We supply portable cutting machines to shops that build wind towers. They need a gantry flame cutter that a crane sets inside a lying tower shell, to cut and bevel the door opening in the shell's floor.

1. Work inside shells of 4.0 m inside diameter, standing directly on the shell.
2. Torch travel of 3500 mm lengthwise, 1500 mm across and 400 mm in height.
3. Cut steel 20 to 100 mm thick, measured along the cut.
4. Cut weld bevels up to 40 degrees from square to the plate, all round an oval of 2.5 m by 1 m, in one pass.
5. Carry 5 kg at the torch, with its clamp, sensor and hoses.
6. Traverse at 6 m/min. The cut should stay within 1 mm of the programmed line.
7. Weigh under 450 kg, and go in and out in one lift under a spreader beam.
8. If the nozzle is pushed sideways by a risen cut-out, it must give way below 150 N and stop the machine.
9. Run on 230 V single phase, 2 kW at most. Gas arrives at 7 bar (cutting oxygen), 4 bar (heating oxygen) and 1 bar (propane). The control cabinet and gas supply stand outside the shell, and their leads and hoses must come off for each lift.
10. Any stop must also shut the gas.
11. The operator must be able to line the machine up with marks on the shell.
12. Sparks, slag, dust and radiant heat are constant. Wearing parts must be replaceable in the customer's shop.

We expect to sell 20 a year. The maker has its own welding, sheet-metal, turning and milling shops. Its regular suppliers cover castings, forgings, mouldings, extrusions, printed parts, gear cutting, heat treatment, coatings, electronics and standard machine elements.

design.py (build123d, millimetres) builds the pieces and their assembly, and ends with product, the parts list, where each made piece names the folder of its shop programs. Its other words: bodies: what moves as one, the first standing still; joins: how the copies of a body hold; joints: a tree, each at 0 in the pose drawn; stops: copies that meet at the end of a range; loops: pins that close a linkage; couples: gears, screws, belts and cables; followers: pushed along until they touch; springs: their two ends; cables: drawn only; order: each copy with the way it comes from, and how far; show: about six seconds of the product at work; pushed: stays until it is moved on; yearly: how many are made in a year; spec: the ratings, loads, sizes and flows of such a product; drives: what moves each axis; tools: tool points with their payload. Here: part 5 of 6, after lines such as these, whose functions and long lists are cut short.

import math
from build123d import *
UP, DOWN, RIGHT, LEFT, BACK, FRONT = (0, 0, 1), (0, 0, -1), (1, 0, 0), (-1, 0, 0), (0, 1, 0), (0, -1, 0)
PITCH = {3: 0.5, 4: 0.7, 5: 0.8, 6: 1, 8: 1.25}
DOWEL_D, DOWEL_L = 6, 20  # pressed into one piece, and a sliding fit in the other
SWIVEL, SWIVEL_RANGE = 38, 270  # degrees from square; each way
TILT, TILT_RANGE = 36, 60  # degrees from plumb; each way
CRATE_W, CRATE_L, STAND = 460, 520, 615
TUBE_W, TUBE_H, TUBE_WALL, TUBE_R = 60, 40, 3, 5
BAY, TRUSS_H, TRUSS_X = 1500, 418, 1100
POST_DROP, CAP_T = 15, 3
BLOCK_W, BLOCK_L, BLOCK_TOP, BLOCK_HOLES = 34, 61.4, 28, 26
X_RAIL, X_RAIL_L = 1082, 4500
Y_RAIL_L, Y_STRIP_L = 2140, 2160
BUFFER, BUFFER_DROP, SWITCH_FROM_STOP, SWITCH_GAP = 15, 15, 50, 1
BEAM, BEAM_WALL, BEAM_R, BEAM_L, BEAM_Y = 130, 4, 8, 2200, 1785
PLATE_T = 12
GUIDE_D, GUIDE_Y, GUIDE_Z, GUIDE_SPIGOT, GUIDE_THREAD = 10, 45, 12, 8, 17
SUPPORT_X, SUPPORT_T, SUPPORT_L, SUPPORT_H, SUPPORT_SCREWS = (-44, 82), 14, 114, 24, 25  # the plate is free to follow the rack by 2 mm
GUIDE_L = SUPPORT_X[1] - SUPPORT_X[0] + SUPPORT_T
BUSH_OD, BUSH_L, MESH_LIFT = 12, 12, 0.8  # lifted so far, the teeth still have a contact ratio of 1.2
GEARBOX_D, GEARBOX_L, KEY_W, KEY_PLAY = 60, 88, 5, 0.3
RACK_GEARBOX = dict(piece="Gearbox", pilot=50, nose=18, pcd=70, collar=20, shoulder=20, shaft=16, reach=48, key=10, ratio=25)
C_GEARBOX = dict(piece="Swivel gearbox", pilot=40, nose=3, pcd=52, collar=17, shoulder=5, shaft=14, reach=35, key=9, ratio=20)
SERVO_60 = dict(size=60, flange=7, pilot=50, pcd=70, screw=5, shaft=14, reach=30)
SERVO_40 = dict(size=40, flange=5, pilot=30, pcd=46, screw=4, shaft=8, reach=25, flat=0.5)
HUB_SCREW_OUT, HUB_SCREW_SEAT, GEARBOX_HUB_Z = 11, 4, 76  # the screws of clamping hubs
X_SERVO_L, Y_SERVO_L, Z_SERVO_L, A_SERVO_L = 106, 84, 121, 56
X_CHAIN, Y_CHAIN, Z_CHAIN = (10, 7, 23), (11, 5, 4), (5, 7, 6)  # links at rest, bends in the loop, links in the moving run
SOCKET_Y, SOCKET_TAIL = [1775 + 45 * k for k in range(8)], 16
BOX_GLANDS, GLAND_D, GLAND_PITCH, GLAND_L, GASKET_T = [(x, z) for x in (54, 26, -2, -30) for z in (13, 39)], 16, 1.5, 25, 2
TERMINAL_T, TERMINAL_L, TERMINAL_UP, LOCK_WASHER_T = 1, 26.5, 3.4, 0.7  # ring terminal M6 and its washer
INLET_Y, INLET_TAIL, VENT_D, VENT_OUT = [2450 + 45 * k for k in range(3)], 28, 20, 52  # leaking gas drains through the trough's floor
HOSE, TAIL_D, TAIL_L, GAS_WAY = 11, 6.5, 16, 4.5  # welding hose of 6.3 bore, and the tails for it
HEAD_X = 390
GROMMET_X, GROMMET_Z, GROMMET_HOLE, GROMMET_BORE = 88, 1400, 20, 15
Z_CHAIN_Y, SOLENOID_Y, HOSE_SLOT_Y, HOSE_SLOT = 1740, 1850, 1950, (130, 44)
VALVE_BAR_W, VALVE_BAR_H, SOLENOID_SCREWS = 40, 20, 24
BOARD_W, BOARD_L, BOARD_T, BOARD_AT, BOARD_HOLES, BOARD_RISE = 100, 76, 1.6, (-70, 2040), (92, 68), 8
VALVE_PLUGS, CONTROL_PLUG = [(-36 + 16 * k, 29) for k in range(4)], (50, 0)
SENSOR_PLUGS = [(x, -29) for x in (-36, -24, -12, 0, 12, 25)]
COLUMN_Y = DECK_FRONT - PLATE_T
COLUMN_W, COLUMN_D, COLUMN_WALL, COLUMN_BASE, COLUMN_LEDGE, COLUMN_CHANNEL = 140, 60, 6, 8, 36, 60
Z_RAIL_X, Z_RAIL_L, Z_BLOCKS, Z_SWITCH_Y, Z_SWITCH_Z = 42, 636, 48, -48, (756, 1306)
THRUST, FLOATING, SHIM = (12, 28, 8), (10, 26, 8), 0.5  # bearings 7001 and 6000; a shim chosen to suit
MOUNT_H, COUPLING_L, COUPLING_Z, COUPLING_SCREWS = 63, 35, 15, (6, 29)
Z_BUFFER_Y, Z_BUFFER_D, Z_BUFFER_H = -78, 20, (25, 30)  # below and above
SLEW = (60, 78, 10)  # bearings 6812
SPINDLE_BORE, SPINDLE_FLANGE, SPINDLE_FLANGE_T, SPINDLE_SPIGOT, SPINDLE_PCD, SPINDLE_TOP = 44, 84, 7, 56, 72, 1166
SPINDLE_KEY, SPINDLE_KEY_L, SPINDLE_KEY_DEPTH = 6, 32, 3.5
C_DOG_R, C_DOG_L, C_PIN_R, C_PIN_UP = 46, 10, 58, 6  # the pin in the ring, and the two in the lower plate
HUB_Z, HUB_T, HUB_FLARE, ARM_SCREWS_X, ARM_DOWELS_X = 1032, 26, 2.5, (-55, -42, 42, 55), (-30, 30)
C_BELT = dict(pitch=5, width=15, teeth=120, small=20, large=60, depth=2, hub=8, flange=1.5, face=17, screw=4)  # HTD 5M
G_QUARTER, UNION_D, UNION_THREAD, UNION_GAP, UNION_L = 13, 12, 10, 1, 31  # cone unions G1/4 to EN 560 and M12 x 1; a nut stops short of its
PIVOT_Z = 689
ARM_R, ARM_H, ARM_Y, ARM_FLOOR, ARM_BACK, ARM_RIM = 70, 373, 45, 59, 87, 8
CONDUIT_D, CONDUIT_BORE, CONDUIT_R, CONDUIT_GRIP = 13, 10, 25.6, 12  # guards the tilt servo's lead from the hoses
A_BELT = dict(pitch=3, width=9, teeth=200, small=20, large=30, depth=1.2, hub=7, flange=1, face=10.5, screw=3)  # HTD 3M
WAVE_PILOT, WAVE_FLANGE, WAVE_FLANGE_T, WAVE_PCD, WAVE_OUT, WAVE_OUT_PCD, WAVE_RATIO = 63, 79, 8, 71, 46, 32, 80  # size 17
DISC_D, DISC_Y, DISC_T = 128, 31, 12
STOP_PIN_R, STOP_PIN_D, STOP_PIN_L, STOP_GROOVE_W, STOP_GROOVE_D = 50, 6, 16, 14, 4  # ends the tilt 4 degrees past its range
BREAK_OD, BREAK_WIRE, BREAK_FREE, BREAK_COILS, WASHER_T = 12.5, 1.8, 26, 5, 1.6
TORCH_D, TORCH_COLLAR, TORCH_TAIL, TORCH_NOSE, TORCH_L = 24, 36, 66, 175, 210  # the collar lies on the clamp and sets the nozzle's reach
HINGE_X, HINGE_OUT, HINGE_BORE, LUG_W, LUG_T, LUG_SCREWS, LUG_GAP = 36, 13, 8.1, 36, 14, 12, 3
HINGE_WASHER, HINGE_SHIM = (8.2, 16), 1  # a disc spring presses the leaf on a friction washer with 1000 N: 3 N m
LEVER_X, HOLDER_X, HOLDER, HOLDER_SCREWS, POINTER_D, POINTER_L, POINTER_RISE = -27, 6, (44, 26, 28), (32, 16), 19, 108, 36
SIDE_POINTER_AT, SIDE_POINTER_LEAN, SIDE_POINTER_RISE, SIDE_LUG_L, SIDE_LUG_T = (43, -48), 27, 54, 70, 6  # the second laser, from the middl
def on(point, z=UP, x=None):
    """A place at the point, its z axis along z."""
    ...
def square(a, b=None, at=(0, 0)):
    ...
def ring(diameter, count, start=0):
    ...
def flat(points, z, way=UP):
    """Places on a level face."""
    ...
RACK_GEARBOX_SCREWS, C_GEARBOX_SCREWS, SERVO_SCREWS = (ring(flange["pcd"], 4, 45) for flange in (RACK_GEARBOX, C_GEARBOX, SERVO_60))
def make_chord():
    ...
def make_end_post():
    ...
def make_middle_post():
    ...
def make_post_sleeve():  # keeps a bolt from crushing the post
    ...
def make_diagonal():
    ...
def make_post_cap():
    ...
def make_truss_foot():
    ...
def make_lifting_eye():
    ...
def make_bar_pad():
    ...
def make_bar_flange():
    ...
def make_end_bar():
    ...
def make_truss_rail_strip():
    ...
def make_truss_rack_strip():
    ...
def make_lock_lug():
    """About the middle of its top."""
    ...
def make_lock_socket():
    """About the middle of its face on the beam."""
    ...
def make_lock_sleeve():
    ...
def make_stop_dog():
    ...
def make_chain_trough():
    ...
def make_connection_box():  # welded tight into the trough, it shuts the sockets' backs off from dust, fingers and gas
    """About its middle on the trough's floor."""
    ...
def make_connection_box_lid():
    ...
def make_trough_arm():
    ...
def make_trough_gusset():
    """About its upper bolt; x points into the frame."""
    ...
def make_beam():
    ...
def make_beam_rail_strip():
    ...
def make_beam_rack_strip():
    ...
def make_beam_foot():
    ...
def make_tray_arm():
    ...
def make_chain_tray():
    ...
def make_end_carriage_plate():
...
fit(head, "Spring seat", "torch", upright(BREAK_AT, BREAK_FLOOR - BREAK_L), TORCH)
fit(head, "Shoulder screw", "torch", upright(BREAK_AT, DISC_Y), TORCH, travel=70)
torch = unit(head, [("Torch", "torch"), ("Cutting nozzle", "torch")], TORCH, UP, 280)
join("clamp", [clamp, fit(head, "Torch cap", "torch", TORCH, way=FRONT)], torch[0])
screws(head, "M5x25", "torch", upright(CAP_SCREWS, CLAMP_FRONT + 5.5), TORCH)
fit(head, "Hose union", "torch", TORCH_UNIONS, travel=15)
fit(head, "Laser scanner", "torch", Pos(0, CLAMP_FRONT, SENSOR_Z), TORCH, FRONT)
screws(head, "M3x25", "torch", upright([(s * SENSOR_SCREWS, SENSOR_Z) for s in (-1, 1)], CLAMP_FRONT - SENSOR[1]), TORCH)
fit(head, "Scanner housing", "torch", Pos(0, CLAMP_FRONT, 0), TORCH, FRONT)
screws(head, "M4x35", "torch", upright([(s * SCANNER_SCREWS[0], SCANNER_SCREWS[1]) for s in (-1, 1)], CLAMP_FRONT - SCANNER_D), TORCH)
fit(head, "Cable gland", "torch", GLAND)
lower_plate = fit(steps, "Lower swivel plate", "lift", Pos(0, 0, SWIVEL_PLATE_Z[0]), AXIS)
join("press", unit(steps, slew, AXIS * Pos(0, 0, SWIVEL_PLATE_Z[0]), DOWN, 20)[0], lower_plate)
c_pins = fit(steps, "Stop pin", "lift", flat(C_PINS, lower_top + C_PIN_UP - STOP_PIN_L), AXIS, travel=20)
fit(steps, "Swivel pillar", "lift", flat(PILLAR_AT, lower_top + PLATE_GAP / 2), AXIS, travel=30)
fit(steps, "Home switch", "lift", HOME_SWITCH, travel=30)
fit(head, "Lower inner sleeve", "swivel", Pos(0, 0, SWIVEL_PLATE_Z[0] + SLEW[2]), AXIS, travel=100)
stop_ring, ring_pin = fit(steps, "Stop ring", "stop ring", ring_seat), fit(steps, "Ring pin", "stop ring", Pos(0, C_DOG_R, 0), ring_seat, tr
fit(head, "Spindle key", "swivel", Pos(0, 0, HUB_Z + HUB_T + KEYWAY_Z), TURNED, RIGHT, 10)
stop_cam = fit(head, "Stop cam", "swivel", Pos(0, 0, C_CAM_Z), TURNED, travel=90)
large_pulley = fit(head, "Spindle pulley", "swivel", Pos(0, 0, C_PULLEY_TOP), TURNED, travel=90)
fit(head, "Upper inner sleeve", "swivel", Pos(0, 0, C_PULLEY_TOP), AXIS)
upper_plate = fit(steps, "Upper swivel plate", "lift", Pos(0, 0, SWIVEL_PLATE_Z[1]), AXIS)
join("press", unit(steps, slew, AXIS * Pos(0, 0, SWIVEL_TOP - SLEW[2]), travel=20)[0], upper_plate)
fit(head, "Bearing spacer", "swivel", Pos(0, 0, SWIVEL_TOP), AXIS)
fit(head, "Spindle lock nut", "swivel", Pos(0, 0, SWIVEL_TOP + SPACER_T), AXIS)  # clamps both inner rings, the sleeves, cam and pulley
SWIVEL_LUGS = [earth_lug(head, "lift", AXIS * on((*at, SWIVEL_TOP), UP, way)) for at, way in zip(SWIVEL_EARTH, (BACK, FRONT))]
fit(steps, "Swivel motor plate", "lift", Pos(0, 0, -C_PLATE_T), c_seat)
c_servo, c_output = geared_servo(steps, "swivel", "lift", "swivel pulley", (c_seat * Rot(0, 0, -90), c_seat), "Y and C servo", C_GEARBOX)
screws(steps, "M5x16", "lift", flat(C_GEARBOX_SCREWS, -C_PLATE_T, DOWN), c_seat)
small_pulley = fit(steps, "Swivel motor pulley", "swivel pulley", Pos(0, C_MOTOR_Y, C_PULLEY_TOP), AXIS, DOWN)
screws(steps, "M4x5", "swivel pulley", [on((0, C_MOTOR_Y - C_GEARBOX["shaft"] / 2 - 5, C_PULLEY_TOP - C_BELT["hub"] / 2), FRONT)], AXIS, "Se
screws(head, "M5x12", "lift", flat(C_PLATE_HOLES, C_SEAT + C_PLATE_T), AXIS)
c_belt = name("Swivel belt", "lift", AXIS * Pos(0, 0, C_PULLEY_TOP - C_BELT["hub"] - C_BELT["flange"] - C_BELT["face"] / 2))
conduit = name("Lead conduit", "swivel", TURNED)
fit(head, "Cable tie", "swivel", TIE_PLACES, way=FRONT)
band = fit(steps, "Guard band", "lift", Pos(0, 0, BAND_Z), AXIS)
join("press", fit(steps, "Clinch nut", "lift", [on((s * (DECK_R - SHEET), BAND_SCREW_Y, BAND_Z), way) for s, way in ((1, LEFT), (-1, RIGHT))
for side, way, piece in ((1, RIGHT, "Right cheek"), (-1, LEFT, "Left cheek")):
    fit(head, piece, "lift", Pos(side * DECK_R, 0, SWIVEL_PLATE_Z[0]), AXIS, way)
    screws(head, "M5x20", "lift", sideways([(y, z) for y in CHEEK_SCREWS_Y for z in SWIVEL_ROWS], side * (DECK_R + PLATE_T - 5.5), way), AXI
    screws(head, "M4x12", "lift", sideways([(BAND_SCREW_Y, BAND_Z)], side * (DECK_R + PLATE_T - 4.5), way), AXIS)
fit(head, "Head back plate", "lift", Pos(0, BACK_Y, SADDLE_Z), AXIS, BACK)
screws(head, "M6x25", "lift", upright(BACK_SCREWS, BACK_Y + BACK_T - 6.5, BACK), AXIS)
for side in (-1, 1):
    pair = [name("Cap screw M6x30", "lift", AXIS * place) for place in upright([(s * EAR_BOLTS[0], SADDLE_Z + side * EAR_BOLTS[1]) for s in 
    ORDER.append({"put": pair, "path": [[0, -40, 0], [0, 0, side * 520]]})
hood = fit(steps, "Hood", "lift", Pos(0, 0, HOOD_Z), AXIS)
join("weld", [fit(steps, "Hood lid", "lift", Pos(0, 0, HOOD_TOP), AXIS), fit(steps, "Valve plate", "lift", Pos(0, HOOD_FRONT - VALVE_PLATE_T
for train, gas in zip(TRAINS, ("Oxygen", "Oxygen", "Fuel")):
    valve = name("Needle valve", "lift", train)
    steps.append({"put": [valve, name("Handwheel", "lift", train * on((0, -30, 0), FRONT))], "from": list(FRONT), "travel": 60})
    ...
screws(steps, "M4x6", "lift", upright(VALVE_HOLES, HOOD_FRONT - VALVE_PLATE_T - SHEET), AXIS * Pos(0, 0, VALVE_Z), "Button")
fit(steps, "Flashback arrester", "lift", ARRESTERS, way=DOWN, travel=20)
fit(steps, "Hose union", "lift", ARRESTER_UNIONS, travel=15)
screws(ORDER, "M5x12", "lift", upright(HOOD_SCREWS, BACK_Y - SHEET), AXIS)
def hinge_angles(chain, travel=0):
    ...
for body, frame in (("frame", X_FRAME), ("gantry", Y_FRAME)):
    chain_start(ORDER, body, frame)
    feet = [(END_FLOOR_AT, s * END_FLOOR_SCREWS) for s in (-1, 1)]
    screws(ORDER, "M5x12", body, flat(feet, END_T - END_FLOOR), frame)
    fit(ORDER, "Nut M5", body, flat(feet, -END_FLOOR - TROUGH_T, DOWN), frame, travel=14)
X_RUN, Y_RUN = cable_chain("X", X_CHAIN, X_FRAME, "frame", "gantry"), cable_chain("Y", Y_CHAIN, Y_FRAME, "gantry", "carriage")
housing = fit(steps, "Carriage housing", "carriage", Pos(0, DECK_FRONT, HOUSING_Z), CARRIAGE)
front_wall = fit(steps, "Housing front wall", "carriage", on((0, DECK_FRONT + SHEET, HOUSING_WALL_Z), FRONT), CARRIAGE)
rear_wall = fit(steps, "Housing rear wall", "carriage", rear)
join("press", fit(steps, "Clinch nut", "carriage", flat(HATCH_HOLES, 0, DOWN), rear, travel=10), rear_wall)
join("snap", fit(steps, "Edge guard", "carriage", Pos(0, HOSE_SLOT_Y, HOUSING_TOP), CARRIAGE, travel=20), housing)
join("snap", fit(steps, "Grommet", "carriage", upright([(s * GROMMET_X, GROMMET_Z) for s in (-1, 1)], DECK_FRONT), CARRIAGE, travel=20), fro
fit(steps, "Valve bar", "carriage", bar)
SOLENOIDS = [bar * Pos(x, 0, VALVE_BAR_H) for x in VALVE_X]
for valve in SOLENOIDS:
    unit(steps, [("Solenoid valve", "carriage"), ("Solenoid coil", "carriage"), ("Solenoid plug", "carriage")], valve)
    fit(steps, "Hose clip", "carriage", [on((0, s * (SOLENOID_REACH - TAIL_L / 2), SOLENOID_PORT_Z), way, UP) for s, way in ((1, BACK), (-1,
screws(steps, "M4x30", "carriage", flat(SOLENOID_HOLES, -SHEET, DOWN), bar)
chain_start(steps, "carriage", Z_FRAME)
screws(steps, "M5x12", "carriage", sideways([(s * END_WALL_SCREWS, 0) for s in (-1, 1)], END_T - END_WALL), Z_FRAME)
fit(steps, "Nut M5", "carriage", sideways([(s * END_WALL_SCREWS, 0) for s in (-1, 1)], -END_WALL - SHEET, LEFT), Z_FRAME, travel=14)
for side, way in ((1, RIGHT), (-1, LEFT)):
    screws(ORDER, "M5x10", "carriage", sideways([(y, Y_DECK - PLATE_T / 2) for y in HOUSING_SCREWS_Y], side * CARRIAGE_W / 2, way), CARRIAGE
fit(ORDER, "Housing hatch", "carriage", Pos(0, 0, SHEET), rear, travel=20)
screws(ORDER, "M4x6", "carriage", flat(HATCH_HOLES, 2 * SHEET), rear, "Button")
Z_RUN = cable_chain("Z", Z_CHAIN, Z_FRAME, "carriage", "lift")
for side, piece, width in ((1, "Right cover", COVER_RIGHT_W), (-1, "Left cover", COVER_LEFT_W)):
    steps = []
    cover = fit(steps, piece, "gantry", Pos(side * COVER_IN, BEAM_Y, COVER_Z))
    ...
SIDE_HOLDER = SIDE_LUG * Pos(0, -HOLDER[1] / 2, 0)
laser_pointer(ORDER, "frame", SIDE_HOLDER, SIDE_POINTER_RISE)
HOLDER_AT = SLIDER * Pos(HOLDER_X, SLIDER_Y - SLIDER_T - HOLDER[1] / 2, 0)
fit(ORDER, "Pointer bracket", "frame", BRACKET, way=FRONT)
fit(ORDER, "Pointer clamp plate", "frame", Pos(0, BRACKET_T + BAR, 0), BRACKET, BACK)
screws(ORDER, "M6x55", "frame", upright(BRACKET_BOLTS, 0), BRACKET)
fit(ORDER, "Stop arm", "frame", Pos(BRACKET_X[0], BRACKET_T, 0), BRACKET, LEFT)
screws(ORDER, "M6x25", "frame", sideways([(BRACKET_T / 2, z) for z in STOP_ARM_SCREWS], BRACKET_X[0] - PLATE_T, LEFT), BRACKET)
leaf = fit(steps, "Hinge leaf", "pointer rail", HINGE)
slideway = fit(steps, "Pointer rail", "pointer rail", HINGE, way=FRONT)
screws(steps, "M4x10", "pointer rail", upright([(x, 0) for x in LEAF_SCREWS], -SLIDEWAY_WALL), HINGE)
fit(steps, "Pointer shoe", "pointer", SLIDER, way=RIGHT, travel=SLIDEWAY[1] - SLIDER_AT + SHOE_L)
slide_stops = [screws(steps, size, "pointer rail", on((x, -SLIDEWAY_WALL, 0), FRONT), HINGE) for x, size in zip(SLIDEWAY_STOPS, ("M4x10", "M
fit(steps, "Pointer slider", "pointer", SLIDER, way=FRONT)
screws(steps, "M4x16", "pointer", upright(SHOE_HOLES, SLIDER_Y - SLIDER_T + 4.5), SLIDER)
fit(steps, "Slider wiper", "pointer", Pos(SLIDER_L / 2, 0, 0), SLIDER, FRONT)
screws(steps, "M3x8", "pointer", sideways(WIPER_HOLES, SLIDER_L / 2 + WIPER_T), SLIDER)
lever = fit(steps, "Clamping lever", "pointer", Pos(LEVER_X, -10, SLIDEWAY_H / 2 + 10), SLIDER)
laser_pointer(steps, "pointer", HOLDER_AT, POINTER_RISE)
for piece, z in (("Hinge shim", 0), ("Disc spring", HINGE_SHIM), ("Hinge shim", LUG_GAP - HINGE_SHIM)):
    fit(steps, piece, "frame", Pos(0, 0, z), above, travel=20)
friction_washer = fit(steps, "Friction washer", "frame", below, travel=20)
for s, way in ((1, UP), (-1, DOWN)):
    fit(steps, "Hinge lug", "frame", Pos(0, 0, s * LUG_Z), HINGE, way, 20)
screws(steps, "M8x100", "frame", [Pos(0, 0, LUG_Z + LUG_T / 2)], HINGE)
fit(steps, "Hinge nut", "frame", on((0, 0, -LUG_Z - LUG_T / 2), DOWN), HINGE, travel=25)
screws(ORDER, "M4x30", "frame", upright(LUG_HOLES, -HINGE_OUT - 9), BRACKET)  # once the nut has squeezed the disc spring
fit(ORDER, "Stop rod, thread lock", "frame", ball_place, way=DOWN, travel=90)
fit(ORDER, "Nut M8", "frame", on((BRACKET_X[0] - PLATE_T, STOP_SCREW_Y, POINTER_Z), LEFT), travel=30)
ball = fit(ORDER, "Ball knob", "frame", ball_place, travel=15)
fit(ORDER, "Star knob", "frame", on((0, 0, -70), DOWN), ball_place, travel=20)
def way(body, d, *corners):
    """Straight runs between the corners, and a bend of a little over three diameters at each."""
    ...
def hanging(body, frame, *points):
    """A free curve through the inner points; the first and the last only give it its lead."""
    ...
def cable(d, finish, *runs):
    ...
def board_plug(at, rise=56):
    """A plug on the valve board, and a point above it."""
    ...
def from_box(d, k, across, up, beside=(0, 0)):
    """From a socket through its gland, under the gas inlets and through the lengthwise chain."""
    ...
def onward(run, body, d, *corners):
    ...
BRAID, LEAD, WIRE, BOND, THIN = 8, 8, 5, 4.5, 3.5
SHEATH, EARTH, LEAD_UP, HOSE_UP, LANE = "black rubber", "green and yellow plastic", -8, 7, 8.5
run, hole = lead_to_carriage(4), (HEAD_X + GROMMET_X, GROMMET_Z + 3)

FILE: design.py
for k, switch in enumerate(x_switches):
    run, (x, y, z) = from_box(THIN, 7, 14 + 5 * k, HOSE_UP, ring(4.2, 3)[k]), point(switch, (0, 0, SWITCH_TAIL))
    turn = (run[-1][1][0], BEAM_Y + 42 + 4 * k, run[-1][1][2])
    cable(THIN, SHEATH, onward(run, "gantry", THIN, turn, (x - 30 * (x < 0), turn[1], z + 26), (x, y, z + 26), (x, y, z)))
for k, switch in enumerate(y_switches):
    x, y, z = point(switch, (0, 0, SWITCH_TAIL))
    cable(THIN, SHEATH, way("carriage", THIN, (x, y, z), (x, y, 1335), (x, 1890, 1345), *board_plug(SENSOR_PLUGS[2 + k], 70 + 8 * k)[::-1]))
for k, switch in enumerate(z_switches):
    (x, y, z), side_x, hole_x = point(switch, (0, 0, SWITCH_TAIL)), HEAD_X - COLUMN_W / 2 - 3, HEAD_X - GROMMET_X - 3 + 6 * k
    up = [(side_x, y + 36, z + 40), (side_x, y + 36, GROMMET_Z - 40)] if k == 0 else []
    cable(THIN, SHEATH, way("carriage", THIN, (x, y, z), (x - 32, y, z), *up, (hole_x, y + 36, GROMMET_Z), (hole_x, 1720, GROMMET_Z), (280 + 6 * k, 1760, GROMMET_Z), *board_plug(SENSOR_PLUGS[k], 120)[::-1]))
for valve, at in zip(SOLENOIDS, VALVE_PLUGS):
    x, y, z = point(valve, SOLENOID_LEAD)
    cable(4, SHEATH, way("carriage", 4, *board_plug(at, 90), (x, HOSE_SLOT_Y + 14, 1440), (x, HOSE_SLOT_Y + 14, z - 20), (x, y + 40, z + 36), (x, y, z + 26), (x, y, z)))

# The white lead for an igniter hangs ready in a coil, and each pointer has its wrist strap
turns = [(650, 1004, 55), (666, 994, 52), (673, 978, 54), (658, 962, 44)]
coil = [(x + r * math.sin(k * math.tau / 6), 1636 + 7 * n + k, z - r * math.cos(k * math.tau / 6)) for n, (x, z, r) in enumerate(turns) for k in range(6)]
drop = (HEAD_X + COLUMN_W / 2 + 6, COLUMN_Y - 14)
cable(6, "white plastic", way("carriage", 6, *board_plug(VALVE_PLUGS[3], 130), (hole[0] + 10, 1890, GROMMET_Z - 4), (hole[0], 1760, GROMMET_Z - 4), (hole[0], drop[1], GROMMET_Z - 4), (*drop, 1300), (*drop, 1090)),
      hanging("carriage", HERE, (*drop, 1090), (486, 1645, 1039), (590, 1632, 975), *coil[:-1], (614, 1664, 956), (612, 1666, 926), (612, 1666, 900)))
cable(2.5, "black rubber", hanging("pointer", HOLDER_AT, (10, 0, 30), (14, -6, 26), (26, -14, 6), (25, -16, -50), (24, -16, -86), (33, -16, -96), (42, -16, -86), (37, -15, -40), (30, -12, 14), (16, 0, 28), (10, 0, 30)))
cable(2.5, "black rubber", hanging("frame", Pos(point(SIDE_HOLDER, (POINTER_D / 2, 0, SIDE_POINTER_RISE - 6))), (-4, 0, 2), (2, -2, 0), (14, -6, -22), (12, -6, -80), (10, -6, -116), (10, 4, -126), (10, 14, -116),
                                   (13, 12, -70), (14, 8, -20), (2, 2, 0), (-4, 0, 2)))


def show_step(x, y, z, swivel, tilt, seconds):
    move = {"X": x, "Y": y, "Z": z, "C": swivel, "A": tilt}
    for axis, chain in (("X", X_CHAIN), ("Y", Y_CHAIN), ("Z", Z_CHAIN)):
        bends = list(zip(hinge_angles(chain, move[axis]), hinge_angles(chain)))
        move |= {f"{axis} link {k + 1}": round(now - drawn, 3) for k, (now, drawn) in enumerate(bends) if 0 < k < len(bends) - 1}
    return {"move": move, "seconds": seconds, "steady": True}


DOOR_L, DOOR_W, SHELL_R, DOOR_STEPS, BEVEL, STAND_OFF = 1900, 2 * HEAD_X, 2000, 36, 30, 10
SHELL_FLOOR = STAND - POST_DROP - SHELL_R + math.sqrt(SHELL_R**2 - (TRUSS_X + TUBE_W / 2) ** 2)  # when the feet stand in the shell


def door_step(k):
    turn = math.tau * k / DOOR_STEPS
    across = DOOR_W / 2 * math.cos(turn)
    square_on = math.degrees(turn + math.remainder(math.atan2(DOOR_W * math.sin(turn), DOOR_L * math.cos(turn)) - turn, math.tau))  # the torch leans square to the path
    lift = SHELL_FLOOR + across**2 / (2 * SHELL_R) + STAND_OFF + TORCH_L * math.cos(math.radians(BEVEL)) - PIVOT_Z
    return show_step(round(DOOR_L / 2 * math.sin(turn)), round(across - HEAD_X), round(lift), round(square_on - 180 - SWIVEL), BEVEL - TILT, 0.13)


SHOW = [show_step(0, 0, -170, -190, -TILT, 0.7), *(door_step(k) for k in range(DOOR_STEPS + 1)), show_step(0, 0, 0, 0, 0, 0.6)]


def copies(piece, shape):
    return [place * shape for place in PLACES[piece]]


if __name__ == "__main__":
    assembly = Compound(children=[
        *copies("Crate", make_crate()),  # Crate
        *copies("Crate edging", make_crate_edging()),  # Crate edging
        *copies("Chord", make_chord()),  # Chord
        *copies("Middle post", make_middle_post()),  # Middle post
        *copies("Diagonal", make_diagonal()),  # Diagonal
        *copies("End post", make_end_post()),  # End post
        *copies("Post sleeve", make_post_sleeve()),  # Post sleeve
        *copies("Lifting eye", make_lifting_eye()),  # Lifting eye
        *copies("Bar pad", make_bar_pad()),  # Bar pad
        *copies("Post cap", make_post_cap()),  # Post cap
        *copies("Bare pad", make_bar_pad()),  # Bare pad
        *copies("Truss foot", make_truss_foot()),  # Truss foot
        *copies("Pointer lug", make_pointer_lug()),  # Pointer lug
        *copies("Truss rail strip", make_truss_rail_strip()),  # Truss rail strip
        *copies("Truss rack strip", make_truss_rack_strip()),  # Truss rack strip
        *copies("Stop dog", make_stop_dog()),  # Stop dog
        *copies("Lock lug", make_lock_lug()),  # Lock lug
        *copies("Lock socket", make_lock_socket()),  # Lock socket
        *copies("Lock sleeve", make_lock_sleeve()),  # Lock sleeve
        *copies("Earth stud", make_weld_stud()),  # Earth stud
        *copies("End bar", make_end_bar()),  # End bar
        *copies("Bar flange", make_bar_flange()),  # Bar flange
        *copies("Trough gusset", make_trough_gusset()),  # Trough gusset
        *copies("Trough arm", make_trough_arm()),  # Trough arm
        *copies("Chain trough", make_chain_trough()),  # Chain trough
        *copies("Connection box", make_connection_box()),  # Connection box
        *copies("Box gland", make_gland()),  # Box gland
        *copies("Gland nut", make_nut(16, 19, 2.8)),  # Gland nut
        *copies("Box gasket", make_box_gasket()),  # Box gasket
        *copies("Connection box lid", make_connection_box_lid()),  # Connection box lid
        *copies("Control socket", make_panel_fitting(20, 22, SOCKET_TAIL, 16)),  # Control socket
        *copies("Signal socket", make_panel_fitting(20, 22, SOCKET_TAIL, 16)),  # Signal socket
        *copies("Socket nut", make_nut(20, 24, 3)),  # Socket nut
        *copies("Servo socket", make_panel_fitting(20, 22, SOCKET_TAIL, 16)),  # Servo socket
        *copies("Oxygen inlet", make_panel_fitting(16, 20, INLET_TAIL, TAIL_D)),  # Oxygen inlet
        *copies("Gas inlet nut", make_nut(16, 19, 2.8)),  # Gas inlet nut
        *copies("Fuel inlet", make_panel_fitting(16, 20, INLET_TAIL, TAIL_D, left_hand=True)),  # Fuel inlet
        *copies("Hose clip", make_hose_clip()),  # Hose clip
        *copies("Lock washer", make_sleeve(6.4, 11, LOCK_WASHER_T)),  # Lock washer
        *copies("Ring terminal", make_ring_terminal()),  # Ring terminal
        *copies("X rail", make_profile_rail(X_RAIL_L)),  # X rail
        *copies("X rack", make_rack(X_RAIL_L)),  # X rack
        *copies("Guide block", make_guide_block()),  # Guide block
        *copies("End carriage plate", make_end_carriage_plate()),  # End carriage plate
        *copies("Stop block", make_stop_block()),  # Stop block

        *copies("Buffer", make_buffer(BUFFER, BUFFER, 4)),  # Buffer
        *copies("Limit switch", make_limit_switch(SWITCH_REACH)),  # Limit switch
        *copies("Guide support", make_guide_support()),  # Guide support
        *copies("Guide bush", make_sleeve(GUIDE_D + 0.04, BUSH_OD, BUSH_L)),  # Guide bush
        *copies("Pinion guard", make_pinion_guard()),  # Pinion guard
        *copies("Rack brush", make_rack_brush()),  # Rack brush
        *copies("Gantry chain post", make_gantry_chain_post()),  # Gantry chain post
        *copies("Beam", make_beam()),  # Beam
        *copies("Beam rail strip", make_beam_rail_strip()),  # Beam rail strip
        *copies("Beam rack strip", make_beam_rack_strip()),  # Beam rack strip
        *copies("Beam foot", make_beam_foot()),  # Beam foot
        *copies("Tray arm", make_tray_arm()),  # Tray arm
        *copies("Beam edge guard", make_beam_edge_guard()),  # Beam edge guard
        *copies("Chain tray", make_chain_tray()),  # Chain tray
        *copies("Y rail", make_profile_rail(Y_RAIL_L)),  # Y rail
        *copies("Y rack", make_rack(Y_RAIL_L)),  # Y rack
        *copies("Drive plate", make_drive_plate()),  # Drive plate
        *copies("Gearbox case", make_gearbox_case(RACK_GEARBOX)),  # Gearbox case
        *copies("Gearbox output", make_gearbox_output(RACK_GEARBOX)),  # Gearbox output
        *copies("Gearbox input", make_gearbox_input()),  # Gearbox input
        *copies("X servo case", make_servo_case(SERVO_60, X_SERVO_L)),  # X servo case
        *copies("X servo shaft", make_servo_shaft(SERVO_60, X_SERVO_L)),  # X servo shaft
        *copies("Pinion", make_pinion()),  # Pinion
        *copies("Mesh spring", make_mesh_spring()),  # Mesh spring
        *copies("Guide shaft", make_guide_shaft()),  # Guide shaft
        *copies("Spring nut, thread lock", make_nut(GUIDE_D, 16, 5)),  # Spring nut, thread lock
        *copies("Carriage deck", make_carriage_deck()),  # Carriage deck
        *copies("Carriage chain post", make_carriage_chain_post()),  # Carriage chain post
        *copies("Carriage front plate", make_carriage_front_plate()),  # Carriage front plate
        *copies("Dowel", make_dowel(DOWEL_D, DOWEL_L)),  # Dowel
        *copies("Y and C servo case", make_servo_case(SERVO_60, Y_SERVO_L)),  # Y and C servo case
        *copies("Y and C servo shaft", make_servo_shaft(SERVO_60, Y_SERVO_L)),  # Y and C servo shaft
        *copies("Board spacer", make_sleeve(3.2, 6, BOARD_RISE)),  # Board spacer
        *copies("Valve board", make_valve_board()),  # Valve board
        *copies("Lift column", make_lift_column()),  # Lift column
        *copies("Z rail", make_profile_rail(Z_RAIL_L)),  # Z rail
        *copies("Lift switch", make_limit_switch(Z_SWITCH_REACH)),  # Lift switch
        *copies("Column head", make_column_head()),  # Column head
        *copies("Bearing shim", make_sleeve(20, THRUST[1] - 0.1, SHIM)),  # Bearing shim
        *copies("Thrust bearing outer ring", make_bearing_ring(THRUST, True)),  # Thrust bearing outer ring
        *copies("Thrust bearing inner ring", make_bearing_ring(THRUST, False)),  # Thrust bearing inner ring
        *copies("Ball screw", make_ball_screw()),  # Ball screw
        *copies("Ball nut", make_ball_nut()),  # Ball nut
        *copies("Nut block", make_nut_block()),  # Nut block
        *copies("Screw lock nut", make_lock_nut(THRUST[0], 22, 4, 17)),  # Screw lock nut
        *copies("Motor mount", make_motor_mount()),  # Motor mount
        *copies("Coupling", make_coupling()),  # Coupling
        *copies("Z servo case", make_servo_case(SERVO_60, Z_SERVO_L)),  # Z servo case
        *copies("Z servo shaft", make_servo_shaft(SERVO_60, Z_SERVO_L)),  # Z servo shaft
        *copies("Column foot", make_column_foot()),  # Column foot
        *copies("Lower lift buffer", make_buffer(Z_BUFFER_D, Z_BUFFER_H[0], 6)),  # Lower lift buffer
        *copies("Upper lift buffer", make_buffer(Z_BUFFER_D, Z_BUFFER_H[1], 6)),  # Upper lift buffer
        *copies("Floating bearing outer ring", make_bearing_ring(FLOATING, True)),  # Floating bearing outer ring
        *copies("Floating bearing inner ring", make_bearing_ring(FLOATING, False)),  # Floating bearing inner ring
        *copies("Saddle", make_saddle()),  # Saddle
        *copies("Saddle ear", make_saddle_ear()),  # Saddle ear
        *copies("Spark shield", make_spark_shield()),  # Spark shield
        *copies("Column cover", make_column_cover()),  # Column cover
        *copies("Spindle", make_spindle()),  # Spindle
        *copies("Swivel hub", make_swivel_hub()),  # Swivel hub
        *copies("Tilt arm", make_tilt_arm()),  # Tilt arm
        *copies("Arm gland", make_gland(CONDUIT_GRIP)),  # Arm gland
        *copies("Lead conduit", make_lead_conduit()),  # Lead conduit
        *copies("Cable tie", make_cable_tie()),  # Cable tie
        *copies("Tie saddle", make_tie_saddle()),  # Tie saddle
        *copies("Tilt reducer case", make_wave_case()),  # Tilt reducer case
        *copies("Tilt reducer output", make_wave_output()),  # Tilt reducer output
        *copies("Tilt reducer input", make_wave_input()),  # Tilt reducer input
        *copies("Tilt motor plate", make_tilt_motor_plate()),  # Tilt motor plate
        *copies("A servo case", make_servo_case(SERVO_40, A_SERVO_L)),  # A servo case
        *copies("A servo shaft", make_servo_shaft(SERVO_40, A_SERVO_L)),  # A servo shaft
        *copies("Motor post", make_motor_post()),  # Motor post
        *copies("Tilt motor pulley", make_pulley(A_BELT, "small", 8, 17)),  # Tilt motor pulley
        *copies("Tilt input pulley", make_pulley(A_BELT, "large", 8, 17)),  # Tilt input pulley
        *copies("Tilt belt", make_belt(A_BELT)),  # Tilt belt
        *copies("Arm cover", make_arm_cover()),  # Arm cover
        *copies("Arm cover back", make_arm_cover_back()),  # Arm cover back
        *copies("Tilt disc", make_tilt_disc()),  # Tilt disc
        *copies("Stop pin", make_dowel(STOP_PIN_D, STOP_PIN_L)),  # Stop pin
        *copies("Torch clamp", make_torch_clamp()),  # Torch clamp
        *copies("Seat ball", make_ball()),  # Seat ball
        *copies("Crash switch", make_crash_switch()),  # Crash switch
        *copies("Breakaway spring", make_breakaway_spring()),  # Breakaway spring
        *copies("Spring seat", make_sleeve(6.4, 12, WASHER_T)),  # Spring seat
        *copies("Shoulder screw", make_shoulder_screw()),  # Shoulder screw
        *copies("Torch cap", make_torch_cap()),  # Torch cap
        *copies("Hose union", make_hose_union()),  # Hose union
        *copies("Torch", make_torch()),  # Torch
        *copies("Cutting nozzle", make_cutting_nozzle()),  # Cutting nozzle
        *copies("Laser scanner", make_laser_scanner()),  # Laser scanner
        *copies("Scanner housing", make_scanner_housing()),  # Scanner housing
        *copies("Cable gland", make_cable_gland()),  # Cable gland
        *copies("Swivel bearing outer ring", make_bearing_ring(SLEW, True)),  # Swivel bearing outer ring
        *copies("Swivel bearing inner ring", make_bearing_ring(SLEW, False)),  # Swivel bearing inner ring
        *copies("Lower swivel plate", make_lower_swivel_plate()),  # Lower swivel plate
        *copies("Swivel pillar", make_swivel_pillar()),  # Swivel pillar
        *copies("Home switch", make_limit_switch(HOME_REACH)),  # Home switch
        *copies("Lower inner sleeve", make_lower_inner_sleeve()),  # Lower inner sleeve
        *copies("Upper inner sleeve", make_upper_inner_sleeve()),  # Upper inner sleeve
        *copies("Stop ring", make_stop_ring()),  # Stop ring
        *copies("Ring pin", make_dowel(STOP_PIN_D, C_DOG_L)),  # Ring pin
        *copies("Spindle key", make_spindle_key()),  # Spindle key
        *copies("Stop cam", make_stop_cam()),  # Stop cam
        *copies("Spindle pulley", make_pulley(C_BELT, "large", SLEW[0], 78, (SPINDLE_KEY, SPINDLE_KEY_TOP), screwed=False)),  # Spindle pulley
        *copies("Upper swivel plate", make_upper_swivel_plate()),  # Upper swivel plate
        *copies("Swivel motor plate", make_swivel_motor_plate()),  # Swivel motor plate
        *copies("Swivel gearbox case", make_gearbox_case(C_GEARBOX)),  # Swivel gearbox case
        *copies("Swivel gearbox output", make_gearbox_output(C_GEARBOX)),  # Swivel gearbox output
        *copies("Swivel gearbox input", make_gearbox_input()),  # Swivel gearbox input
        *copies("Swivel motor pulley", make_pulley(C_BELT, "small", C_GEARBOX["shaft"], 25, (KEY_W, C_GEARBOX["key"]))),  # Swivel motor pulley
        *copies("Swivel belt", make_belt(C_BELT)),  # Swivel belt
        *copies("Bearing spacer", make_bearing_spacer()),  # Bearing spacer
        *copies("Spindle lock nut", make_lock_nut(SLEW[0], 80, 11, 73)),  # Spindle lock nut
        *copies("Guard band", make_guard_band()),  # Guard band
        *copies("Clinch nut", make_clinch_nut()),  # Clinch nut
        *copies("Right cheek", make_right_cheek()),  # Right cheek
        *copies("Left cheek", make_left_cheek()),  # Left cheek
        *copies("Head back plate", make_head_back_plate()),  # Head back plate
        *copies("Hood", make_hood()),  # Hood
        *copies("Hood lid", make_hood_lid()),  # Hood lid
        *copies("Valve plate", make_valve_plate()),  # Valve plate
        *copies("Needle valve", make_needle_valve()),  # Needle valve
        *copies("Handwheel", make_knob(34, 12)),  # Handwheel
        *copies("Valve strap", make_valve_strap()),  # Valve strap
        *copies("Shut off cock", make_shut_off_cock()),  # Shut off cock
        *copies("Oxygen knob", make_knob(17, 10)),  # Oxygen knob
        *copies("Fuel knob", make_knob(17, 10)),  # Fuel knob
        *copies("Flashback arrester", make_flashback_arrester()),  # Flashback arrester
        *copies("Chain start", make_chain_end(True)),  # Chain start
        *copies("Chain pins", make_chain_pins()),  # Chain pins
        *copies("Chain link", make_chain_link()),  # Chain link
        *copies("Chain end", make_chain_end(False)),  # Chain end
        *copies("Carriage housing", make_carriage_housing()),  # Carriage housing
        *copies("Housing front wall", make_housing_front_wall()),  # Housing front wall
        *copies("Housing rear wall", make_housing_rear_wall()),  # Housing rear wall
        *copies("Edge guard", make_edge_guard()),  # Edge guard
        *copies("Grommet", make_grommet()),  # Grommet
        *copies("Valve bar", make_valve_bar()),  # Valve bar
        *copies("Solenoid valve", make_solenoid_valve()),  # Solenoid valve
        *copies("Solenoid coil", make_solenoid_coil()),  # Solenoid coil
        *copies("Solenoid plug", make_solenoid_plug()),  # Solenoid plug
        *copies("Housing hatch", make_housing_hatch()),  # Housing hatch
        *copies("Right cover", make_right_cover()),  # Right cover
        *copies("Cover inner wall", make_cover_inner_wall()),  # Cover inner wall
        *copies("Cover outer wall", make_cover_outer_wall()),  # Cover outer wall
        *copies("Left cover", make_left_cover()),  # Left cover
        *copies("Cover edge guard", make_cover_edge_guard()),  # Cover edge guard
        *copies("Pointer holder", make_pointer_holder()),  # Pointer holder
        *copies("Laser pointer", make_laser_pointer()),  # Laser pointer
        *copies("Pointer bracket", make_pointer_bracket()),  # Pointer bracket
        *copies("Pointer clamp plate", make_pointer_clamp_plate()),  # Pointer clamp plate
        *copies("Stop arm", make_stop_arm()),  # Stop arm
        *copies("Hinge lug", make_hinge_lug()),  # Hinge lug
        *copies("Hinge leaf", make_hinge_leaf()),  # Hinge leaf
        *copies("Pointer rail", make_pointer_rail()),  # Pointer rail
        *copies("Pointer shoe", make_pointer_shoe()),  # Pointer shoe
        *copies("Pointer slider", make_pointer_slider()),  # Pointer slider
        *copies("Slider wiper", make_slider_wiper()),  # Slider wiper
        *copies("Clamping lever", make_clamping_lever()),  # Clamping lever
        *copies("Hinge shim", make_sleeve(*HINGE_WASHER, HINGE_SHIM)),  # Hinge shim
        *copies("Disc spring", make_disc_spring()),  # Disc spring
        *copies("Friction washer", make_sleeve(*HINGE_WASHER, LUG_GAP)),  # Friction washer
        *copies("Hinge nut", make_nut(8, height=9.2)),  # Hinge nut
        *copies("Stop rod, thread lock", make_stop_rod()),  # Stop rod, thread lock
        *copies("Ball knob", make_ball_knob()),  # Ball knob
        *copies("Star knob", make_star_knob()),  # Star knob
        *copies("Button screw M3x4, thread lock", make_button_screw(3, 4)),  # Button screw M3x4, thread lock
        *copies("Button screw M4x6, thread lock", make_button_screw(4, 6)),  # Button screw M4x6, thread lock
        *copies("Button screw M4x8, thread lock", make_button_screw(4, 8)),  # Button screw M4x8, thread lock
        *copies("Button screw M4x10, thread lock", make_button_screw(4, 10)),  # Button screw M4x10, thread lock
        *copies("Button screw M5x10, thread lock", make_button_screw(5, 10)),  # Button screw M5x10, thread lock
        *copies("Cap screw M3x8", make_cap_screw(3, 8)),  # Cap screw M3x8
        *copies("Cap screw M3x12", make_cap_screw(3, 12)),  # Cap screw M3x12
        *copies("Cap screw M3x16", make_cap_screw(3, 16)),  # Cap screw M3x16
        *copies("Cap screw M3x25", make_cap_screw(3, 25)),  # Cap screw M3x25
        *copies("Cap screw M3x30", make_cap_screw(3, 30)),  # Cap screw M3x30
        *copies("Cap screw M4x5", make_cap_screw(4, 5)),  # Cap screw M4x5
        *copies("Cap screw M4x10", make_cap_screw(4, 10)),  # Cap screw M4x10
        *copies("Cap screw M4x12", make_cap_screw(4, 12)),  # Cap screw M4x12
        *copies("Cap screw M4x16", make_cap_screw(4, 16)),  # Cap screw M4x16
        *copies("Cap screw M4x30", make_cap_screw(4, 30)),  # Cap screw M4x30
        *copies("Cap screw M4x35", make_cap_screw(4, 35)),  # Cap screw M4x35
        *copies("Cap screw M4x60", make_cap_screw(4, 60)),  # Cap screw M4x60
        *copies("Cap screw M5x12", make_cap_screw(5, 12)),  # Cap screw M5x12
        *copies("Cap screw M5x16", make_cap_screw(5, 16)),  # Cap screw M5x16
        *copies("Cap screw M5x20", make_cap_screw(5, 20)),  # Cap screw M5x20
        *copies("Cap screw M5x25", make_cap_screw(5, 25)),  # Cap screw M5x25
        *copies("Cap screw M5x30", make_cap_screw(5, 30)),  # Cap screw M5x30
        *copies("Cap screw M5x35", make_cap_screw(5, 35)),  # Cap screw M5x35
        *copies("Cap screw M6x16", make_cap_screw(6, 16)),  # Cap screw M6x16
        *copies("Cap screw M6x25", make_cap_screw(6, 25)),  # Cap screw M6x25
        *copies("Cap screw M6x30", make_cap_screw(6, 30)),  # Cap screw M6x30
        *copies("Cap screw M6x55", make_cap_screw(6, 55)),  # Cap screw M6x55
        *copies("Cap screw M8x20", make_cap_screw(8, 20)),  # Cap screw M8x20
        *copies("Cap screw M8x55", make_cap_screw(8, 55)),  # Cap screw M8x55
        *copies("Cap screw M8x100", make_cap_screw(8, 100)),  # Cap screw M8x100
        *copies("Hexagon screw M6x10", make_hexagon_screw(6, 10)),  # Hexagon screw M6x10
        *copies("Hexagon screw M6x25", make_hexagon_screw(6, 25)),  # Hexagon screw M6x25
        *copies("Hexagon screw M6x45", make_hexagon_screw(6, 45)),  # Hexagon screw M6x45
        *copies("Hexagon screw M8x20", make_hexagon_screw(8, 20)),  # Hexagon screw M8x20
        *copies("Hexagon screw M8x45", make_hexagon_screw(8, 45)),  # Hexagon screw M8x45
        *copies("Hexagon screw M8x65", make_hexagon_screw(8, 65)),  # Hexagon screw M8x65
        *copies("Set screw M3x4, thread lock", make_set_screw(3, 4)),  # Set screw M3x4, thread lock
        *copies("Set screw M4x5, thread lock", make_set_screw(4, 5)),  # Set screw M4x5, thread lock
        *copies("Set screw M4x6, thread lock", make_set_screw(4, 6)),  # Set screw M4x6, thread lock
        *copies("Set screw M5x12, thread lock", make_set_screw(5, 12)),  # Set screw M5x12, thread lock
        *copies("Nut M5", make_nut(5)),  # Nut M5
        *copies("Nut M6", make_nut(6)),  # Nut M6
        *copies("Nut M8", make_nut(8)),  # Nut M8
    ])


def made(piece, material, finish, **more):
    return {piece: {"folder": piece.lower().replace(" ", "_"), "material": material, "finish": finish, **more}}


def bought(piece, title, material, finish, grams, *threads, **more):
    return {piece: {"bought": title, "material": material, "finish": finish, "grams": grams, **({"threads": sum(threads, [])} if threads else {}), **more}}


def thread(places, d, depth, pitch=None, male=False):
    return [{"male": male, "d": d, "pitch": pitch or PITCH[d], "from": point(p), "to": point(p, (0, 0, -depth))} for p in places]


def stub_thread(places, d, pitch):
    return thread([place * Pos(0, 0, UNION_GAP + UNION_THREAD) for place in places], d, UNION_THREAD, pitch, True)


def pulley_thread(belt, bore, hub):
    return thread([on((0, -hub / 2, -belt["hub"] / 2), FRONT)], belt["screw"], (hub - bore) / 2)


STEEL, PLATE_STEEL, ALLOY, PROFILE, STAINLESS = "mild steel S235", "steel DC01", "aluminium 6061-T6", "aluminium 6063-T6", "stainless steel 304"
BLUE, RED, SATIN, ZINC, BLACK = "#1560a8 paint", "#e0262c paint", "anodised aluminium", "zinc steel", "black plastic"
GUIDE = "profile rail 15 with its guide blocks, 11.4 kN, steel scrapers at both ends of each block"  # each X rail is two lengths butted
CHAIN = "cable chain 40 x 88, pitch 58, with pins, and end brackets with strain relief"
GEARBOX = "planetary gearbox 60 mm with a reinforced output bearing, 25 to 1, 60 N m, 3000 N radial, keyed shaft 16"
SWIVEL_GEARBOX = "planetary gearbox 60 mm, 20 to 1, 44 N m, keyed shaft"
WAVE = "strain wave reducer unit size 17, 80 to 1, 22 N m, with crossed roller output bearing"
BALL_SCREW = "ball screw and nut 16 x 5, thread 645 long, 13.5 kN"
SOLENOID = "gas solenoid valve 2/2, 24 V 8 W, closed at rest, 1 MPa"
G_PITCH = 1.337
SERVOS = {"X servo": ("AC servo motor 400 W, 230 V, 1.27 N m, 3000 rpm, battery-less multi-turn absolute encoder", 1250), "Y and C servo": ("AC servo motor 200 W, 230 V, 0.64 N m, 3000 rpm, battery-less multi-turn absolute encoder", 850),
          "Z servo": ("AC servo motor 200 W, 230 V, 0.64 N m, 3000 rpm, battery-less multi-turn absolute encoder, 24 V power-off brake 1.3 N m", 1300), "A servo": ("AC servo motor 50 W, 230 V, 0.16 N m, 3000 rpm, battery-less multi-turn absolute encoder", 330)}
BEARINGS = {"Thrust bearing": ("angular contact ball bearing 7001, 12 x 28 x 8", 22), "Floating bearing": ("BEARING 6000", 19), "Swivel bearing": ("sealed thin section bearing 6812, 60 x 78 x 10, 11.4 kN", 104)}
STANDARDS = {"Cap screw": "ISO4762", "Button screw": "ISO7380", "Hexagon screw": "ISO4017", "Set screw": "ISO4026", "Nut": "ISO4032"}

PIECES = {}
for piece in ("Chord", "End post", "Middle post", "Post sleeve", "Diagonal", "Post cap", "Truss foot", "Lifting eye", "Bar pad", "Bar flange", "End bar", "Truss rail strip", "Truss rack strip", "Stop dog", "Lock lug", "Lock socket", "Chain trough",
              "Trough arm", "Trough gusset", "Beam", "Beam rail strip", "Beam rack strip", "Beam foot", "Tray arm", "Pointer lug", "Connection box"):
    PIECES |= made(piece, STEEL, BLUE)
for piece in ("End carriage plate", "Gantry chain post", "Carriage chain post", "Drive plate", "Guide support", "Carriage deck", "Valve bar", "Column foot", "Column head", "Motor mount", "Saddle", "Nut block",
              "Saddle ear", "Head back plate", "Lower swivel plate", "Upper swivel plate", "Right cheek", "Left cheek", "Swivel hub", "Tilt arm", "Tilt motor plate", "Swivel motor plate", "Pinion guard", "Motor post", "Tilt disc", "Torch clamp",
              "Scanner housing", "Pointer bracket", "Hinge lug", "Hinge leaf", "Pointer slider", "Pointer holder", "Swivel pillar", "Torch cap"):
    PIECES |= made(piece, ALLOY, SATIN)
for piece in ("Right cover", "Left cover", "Cover outer wall", "Cover inner wall", "Carriage housing", "Housing front wall", "Housing rear wall", "Housing hatch"):
    PIECES |= made(piece, PLATE_STEEL, RED)
for piece in ("Spark shield", "Arm cover", "Arm cover back"):
    PIECES |= made(piece, PLATE_STEEL, BLUE)
for piece in ("Hood", "Hood lid", "Valve plate"):
    PIECES |= made(piece, STAINLESS, "stainless steel")
for piece in ("Stop block", "Lock sleeve", "Stop ring", "Stop cam", "Lower inner sleeve", "Upper inner sleeve"):
    PIECES |= made(piece, STEEL, "blackened steel")
for box, title, grams in ((RACK_GEARBOX, GEARBOX, 1000), (C_GEARBOX, SWIVEL_GEARBOX, 800)):
    PIECES |= bought(f"{box['piece']} case", title, "steel", "grey steel", grams, thread(flat(ring(box["pcd"], 4, 45), 0, DOWN) + flat(SERVO_SCREWS, GEARBOX_L), 5, 12))
    PIECES |= bought(f"{box['piece']} output", title, "steel", "bright steel", 0.35 * grams)
    PIECES |= bought(f"{box['piece']} input", title, "steel", "bright steel", 90, thread([hub_screw(GEARBOX_HUB_Z) * Pos(0, 0, -4.5)], 4, 10))
for title, (rating, grams) in SERVOS.items():
    PIECES |= bought(f"{title} case", rating, "aluminium", "black paint", 0.92 * grams) | bought(f"{title} shaft", rating, "steel", "bright steel", 0.08 * grams)
for title, (rating, grams) in BEARINGS.items():
    PIECES |= bought(f"{title} outer ring", rating, "bearing steel", "ground steel", 0.6 * grams) | bought(f"{title} inner ring", rating, "bearing steel", "ground steel", 0.4 * grams)

for piece in PLACES:
    kind, _, size = piece.removesuffix(", thread lock").rpartition(" ")
    if kind in STANDARDS and size.startswith("M"):
        PIECES[piece] = {"bought": f"{STANDARDS[kind]} {size}"}

product = {
    "name": "Gantry CNC flame cutting and bevelling machine",
    "yearly": 20,
    "pieces": {
        **PIECES,
        **made("Bare pad", STEEL, "bright steel", folder="bar_pad"),  # masked all over when the truss is painted
        **made("Chain tray", "galvanised steel DX51D", ZINC),
        **made("Connection box lid", "galvanised steel DX51D", ZINC),
        **made("Carriage front plate", STEEL, ZINC),
        **made("Bearing spacer", PLATE_STEEL, "blackened steel"),
        **made("Guide shaft", "hardened shaft steel", "ground steel", threads=thread([Pos(0, 0, GUIDE_L - SUPPORT_T)], GUIDE_D, GUIDE_THREAD, 1, True)),
        **made("Mesh spring", "spring steel", "blackened steel"),
        **made("Breakaway spring", "spring steel", "blackened steel"),
        **made("Pinion", "steel C45", "blackened steel"),
        **made("Spindle", "steel C45", "blackened steel", threads=thread([Pos(0, 0, SPINDLE_TOP - HUB_Z - HUB_T)], SLEW[0], 11, 2, True)),
        **made("Stop arm", ALLOY, SATIN, threads=thread(STOP_ROD_HOLE, 8, PLATE_T)),
        **made("Lift column", PROFILE, SATIN),
        **made("Pointer rail", PROFILE, SATIN),
        **made("Column cover", "aluminium 5052-H32", SATIN),
        **made("Guard band", "aluminium 5052-H32", SATIN),
        **made("Pointer clamp plate", ALLOY, RED),
        **made("Pointer shoe", "acetal (POM)", "white plastic"),
        **made("Slider wiper", "acetal (POM)", BLACK),
        **made("Valve board", "FR4", "green"),
        **bought("Crate", "plywood shipping crate 460 x 520 x 615 with steel edges", "plywood", "pine", 8500),
        **bought("Crate edging", "plywood shipping crate 460 x 520 x 615 with steel edges", "galvanised steel", ZINC, 2100),
        **bought("X rail", GUIDE, "bearing steel", "ground steel", 1.45 * X_RAIL_L),
        **bought("Y rail", GUIDE, "bearing steel", "ground steel", 1.45 * Y_RAIL_L),
        **bought("Z rail", GUIDE, "bearing steel", "ground steel", 1.45 * Z_RAIL_L),
        **bought("Guide block", GUIDE, "bearing steel", "ground steel", 190, thread(flat(square(BLOCK_HOLES), BLOCK_TOP), 4, 6)),
        **bought("X rack", "rack module 1.5, 20 x 20, hardened, grade 7, butted to 4500", "alloy steel 42CrMo4", "grey steel", 2.8 * X_RAIL_L),
        **bought("Y rack", "rack module 1.5, 20 x 20, hardened, grade 7, butted to 2140", "alloy steel 42CrMo4", "grey steel", 2.8 * Y_RAIL_L),
        **bought("Tilt reducer case", WAVE, "aluminium", "aluminium", 380),
        **bought("Tilt reducer output", WAVE, "steel", "bright steel", 240, thread(flat(ring(WAVE_OUT_PCD, 6), DISC_Y + DISC_T - ARM_FLOOR, DOWN), 5, 12)),
        **bought("Tilt reducer input", WAVE, "steel", "bright steel", 90),
        **bought("Ball screw", BALL_SCREW, "bearing steel", "bright steel", 980, thread([Pos(0, 0, 30)], THRUST[0], 14, 1, True)),
        **bought("Ball nut", BALL_SCREW, "bearing steel", "grey steel", 220),
        **bought("Screw lock nut", "bearing lock nut KM 1, M12 x 1, set with thread lock", "steel", "blackened steel", 7, thread([Pos(0, 0, 4)], THRUST[0], 4, 1)),
        **bought("Spindle lock nut", "bearing lock nut KM 12, M60 x 2, set with thread lock", "steel", "blackened steel", 160, thread([Pos(0, 0, 11)], SLEW[0], 11, 2)),
        **bought("Coupling", "clamping bellows coupling 30 x 35, bores 10 and 14, 4 N m", "aluminium", "aluminium", 45, thread([hub_screw(z) * Pos(0, 0, -4.5) for z in COUPLING_SCREWS], 3, 10)),
        **bought("Rack brush", "steel wire brush 22 wide on an aluminium angle 23 x 28, two M4 holes", "aluminium", "aluminium", 25),
        **bought("Guide bush", "wrapped composite bush 10 x 12 x 12, sold oversize for an H7 bore", "steel", "bronze", 3),
        **bought("Swivel belt", "timing belt HTD 5M, 15 wide, endless, 600 long", "rubber", "black rubber", 31, flexible=True),
        **bought("Tilt belt", "timing belt HTD 3M, 9 wide, endless, 600 long", "rubber", "black rubber", 13, flexible=True),
        **bought("Spindle pulley", "timing pulley HTD 5M, 60 teeth, bore 60, keyway", "aluminium 6061", "aluminium", 260),
        **bought("Swivel motor pulley", "timing pulley HTD 5M, 20 teeth, bore 14, keyway", "aluminium 6061", "aluminium", 35, pulley_thread(C_BELT, C_GEARBOX["shaft"], 25)),
        **bought("Tilt input pulley", "timing pulley HTD 3M, 30 teeth, bore 8", "aluminium 6061", "aluminium", 24, pulley_thread(A_BELT, 8, 17)),
        **bought("Tilt motor pulley", "timing pulley HTD 3M, 20 teeth, bore 8", "aluminium 6061", "aluminium", 10, pulley_thread(A_BELT, 8, 17)),
        **bought("Buffer", "rubber buffer 15 x 15, one M4 stud", "rubber", "black rubber", 7, thread([HERE], 4, 10, male=True)),
        **bought("Lower lift buffer", "rubber buffer 20 x 25, one M6 stud", "rubber", "black rubber", 15, thread([HERE], 6, 10, male=True)),
        **bought("Upper lift buffer", "rubber buffer 20 x 30, one M6 stud", "rubber", "black rubber", 17, thread([HERE], 6, 10, male=True)),
        **bought("Home switch", "inductive home switch M8 x 50, range 2 mm, 24 V, PNP", "brass", "chrome", 22, thread([HERE], 8, HOME_REACH, 1, True)),
        **bought("Crash switch", "flat inductive switch 40 x 10 x 6, range 2 mm, 24 V, PNP, normally open", "PBT-GF30", BLACK, 6),
        **bought("Limit switch", "inductive limit switch M8 x 44, range 2 mm, 24 V, PNP, normally closed", "brass", "chrome", 20, thread([HERE], 8, SWITCH_REACH, 1, True)),
        **bought("Lift switch", "inductive limit switch M8 x 36, range 2 mm, 24 V, PNP, normally closed", "brass", "chrome", 17, thread([HERE], 8, Z_SWITCH_REACH, 1, True)),
        **bought("Board spacer", "spacer sleeve 3.2 x 6 x 8", "PA6", "white plastic", 0.2),
        **bought("Chain link", CHAIN, "PA6-GF30", BLACK, 70),
        **bought("Chain pins", CHAIN, "acetal (POM)", "yellow plastic", 6),
        **bought("Chain start", CHAIN, "PA6-GF30", BLACK, 55),
        **bought("Chain end", CHAIN, "PA6-GF30", BLACK, 55),
        **bought("Servo socket", "circular panel socket M20, 10 pins, 250 V, 10 A, with a keyed insert that is coded for its own drive", "brass", "chrome", 45, thread([HERE], 20, 10, 1.5, True)),
        **bought("Control socket", "keyed circular panel socket M20, 16 pins, 60 V, 3 A", "brass", "chrome", 45, thread([HERE], 20, 10, 1.5, True)),
        **bought("Signal socket", "keyed circular panel socket M20, 5 pins, 60 V, 3 A", "brass", "chrome", 45, thread([HERE], 20, 10, 1.5, True)),  # takes no servo plug
        **bought("Socket nut", "panel nut M20 x 1.5", "brass", "chrome", 4.7, thread([Pos(0, 0, 3)], 20, 3, 1.5)),
        **bought("Oxygen inlet", "oxygen bulkhead fitting M16 x 1.5 with hose tail, 1 MPa", "brass", "brass", 50, thread([HERE], 16, 10, 1.5, True)),
        **bought("Fuel inlet", "fuel gas bulkhead fitting M16 x 1.5, left-hand outside, with hose tail, 1 MPa", "brass", "brass", 50, thread([HERE], 16, 10, 1.5, True)),
        **bought("Gas inlet nut", "panel nut M16 x 1.5", "brass", "brass", 2.6, thread([Pos(0, 0, 2.8)], 16, 2.8, 1.5)),
        **bought("Gland nut", "panel nut M16 x 1.5", "brass", "brass", 2.6, thread([Pos(0, 0, 2.8)], 16, 2.8, 1.5)),
        **bought("Box gasket", "self-adhesive foam tape 20 x 3, EPDM, 1100 long", "foam", "black rubber", 9),
        **bought("Hose clip", "worm drive hose clip 8 to 12, 5 wide", "stainless steel", "stainless steel", 4),
        **bought("Hose union", "swivel union M12 x 1 with a 60 degree cone, for oxygen and propane, 1 MPa, crimped on 8 mm braided hose", "brass", "brass", 26, thread([on((0, 0, 0), DOWN)], UNION_D, UNION_THREAD, 1)),
        **bought("Valve strap", "pipe saddle clip 16, two holes", "stainless steel", "stainless steel", 6),
        **bought("Solenoid plug", SOLENOID, "PA6", BLACK, 20),
        **bought("Solenoid valve", SOLENOID, "brass", "brass", 260, thread(flat([(0, s * SOLENOID_SCREWS / 2) for s in (-1, 1)], 0, DOWN), 4, 9.5)),
        **bought("Solenoid coil", SOLENOID, "PBT-GF30", "#35606e plastic", 110),
        **bought("Shut off cock", "gas shut-off cock with a G1/4 cone union to EN 560 and a hose tail, 1 MPa", "brass", "brass", 110, thread([COCK_NUT], G_QUARTER, UNION_THREAD, G_PITCH)),
        **bought("Oxygen knob", "gas shut-off cock with a G1/4 cone union to EN 560 and a hose tail, 1 MPa", "PA6", "#4a56a0 plastic", 2),
        **bought("Fuel knob", "gas shut-off cock with a G1/4 cone union to EN 560 and a hose tail, 1 MPa", "PA6", "red plastic", 2),
        **bought("Needle valve", "gas needle valve G1/4 with handwheel, 1 MPa", "brass", "brass", 170, stub_thread(VALVE_STUBS, G_QUARTER, G_PITCH)),
        **bought("Handwheel", "gas needle valve G1/4 with handwheel, 1 MPa", "aluminium", "aluminium", 18),
        **bought("Flashback arrester", "flashback arrester G1/4, EN ISO 5175-1", "brass", "brass", 120, thread([HERE], G_QUARTER, UNION_THREAD, G_PITCH), stub_thread([ARRESTER_STUB], UNION_D, 1)),
        **bought("Torch", "oxygen-propane machine cutting torch, 24 mm barrel, for steel to 100 mm", "brass", "brass", 720, stub_thread(TORCH_STUBS, UNION_D, 1)),
        **bought("Cutting nozzle", "oxygen-propane machine cutting torch, 24 mm barrel, for steel to 100 mm", "copper", "copper", 40),
        **bought("Laser scanner", "laser distance sensor, 24 V, range 400 mm, output 4 to 20 mA", "aluminium", "black paint", 45),
        **bought("Cable gland", "cable gland M8 x 1", "PA6", BLACK, 2, thread([HERE], 8, 5, 1, True)),
        **bought("Arm gland", "nylon push-in conduit gland M16 x 1.5 for 13 mm conduit", "PA6", BLACK, 7, thread([HERE], GLAND_D, 8, GLAND_PITCH, True)),
        **bought("Lead conduit", "flexible corrugated conduit 10 x 13, PA6 V0, 330 long", "PA6", BLACK, 9, flexible=True),
        **bought("Cable tie", "cable tie 3.6 x 100", "PA6", "white plastic", 0.5, flexible=True),
        **bought("Tie saddle", "screw-on cable tie mount 16 x 10", "PA6", "white plastic", 1),
        **bought("Beam edge guard", "rubber edge guard for a 4 mm wall, 490 long", "rubber", "black rubber", 16),
        **bought("Cover edge guard", "clip-on edge guard for 1.5 mm sheet, 110 long", "rubber", "black rubber", 3),
        **bought("Shoulder screw", "shoulder screw 6 x 30, M5, ISO 7379, 12.9", "alloy steel", "blackened steel", 10.4, thread([Pos(0, 0, -2.4)], 5, 7.1, male=True)),
        **bought("Spindle key", "parallel key DIN 6885 B, 6 x 6 x 32", "steel C45", "bright steel", 9),
        **bought("Disc spring", "disc spring DIN 2093 A, 16 x 8.2 x 0.9, 1010 N", "spring steel", "blackened steel", 1),
        **bought("Hinge shim", "shim ring 8.2 x 16 x 1, hardened steel", "steel", "bright steel", 1.2),
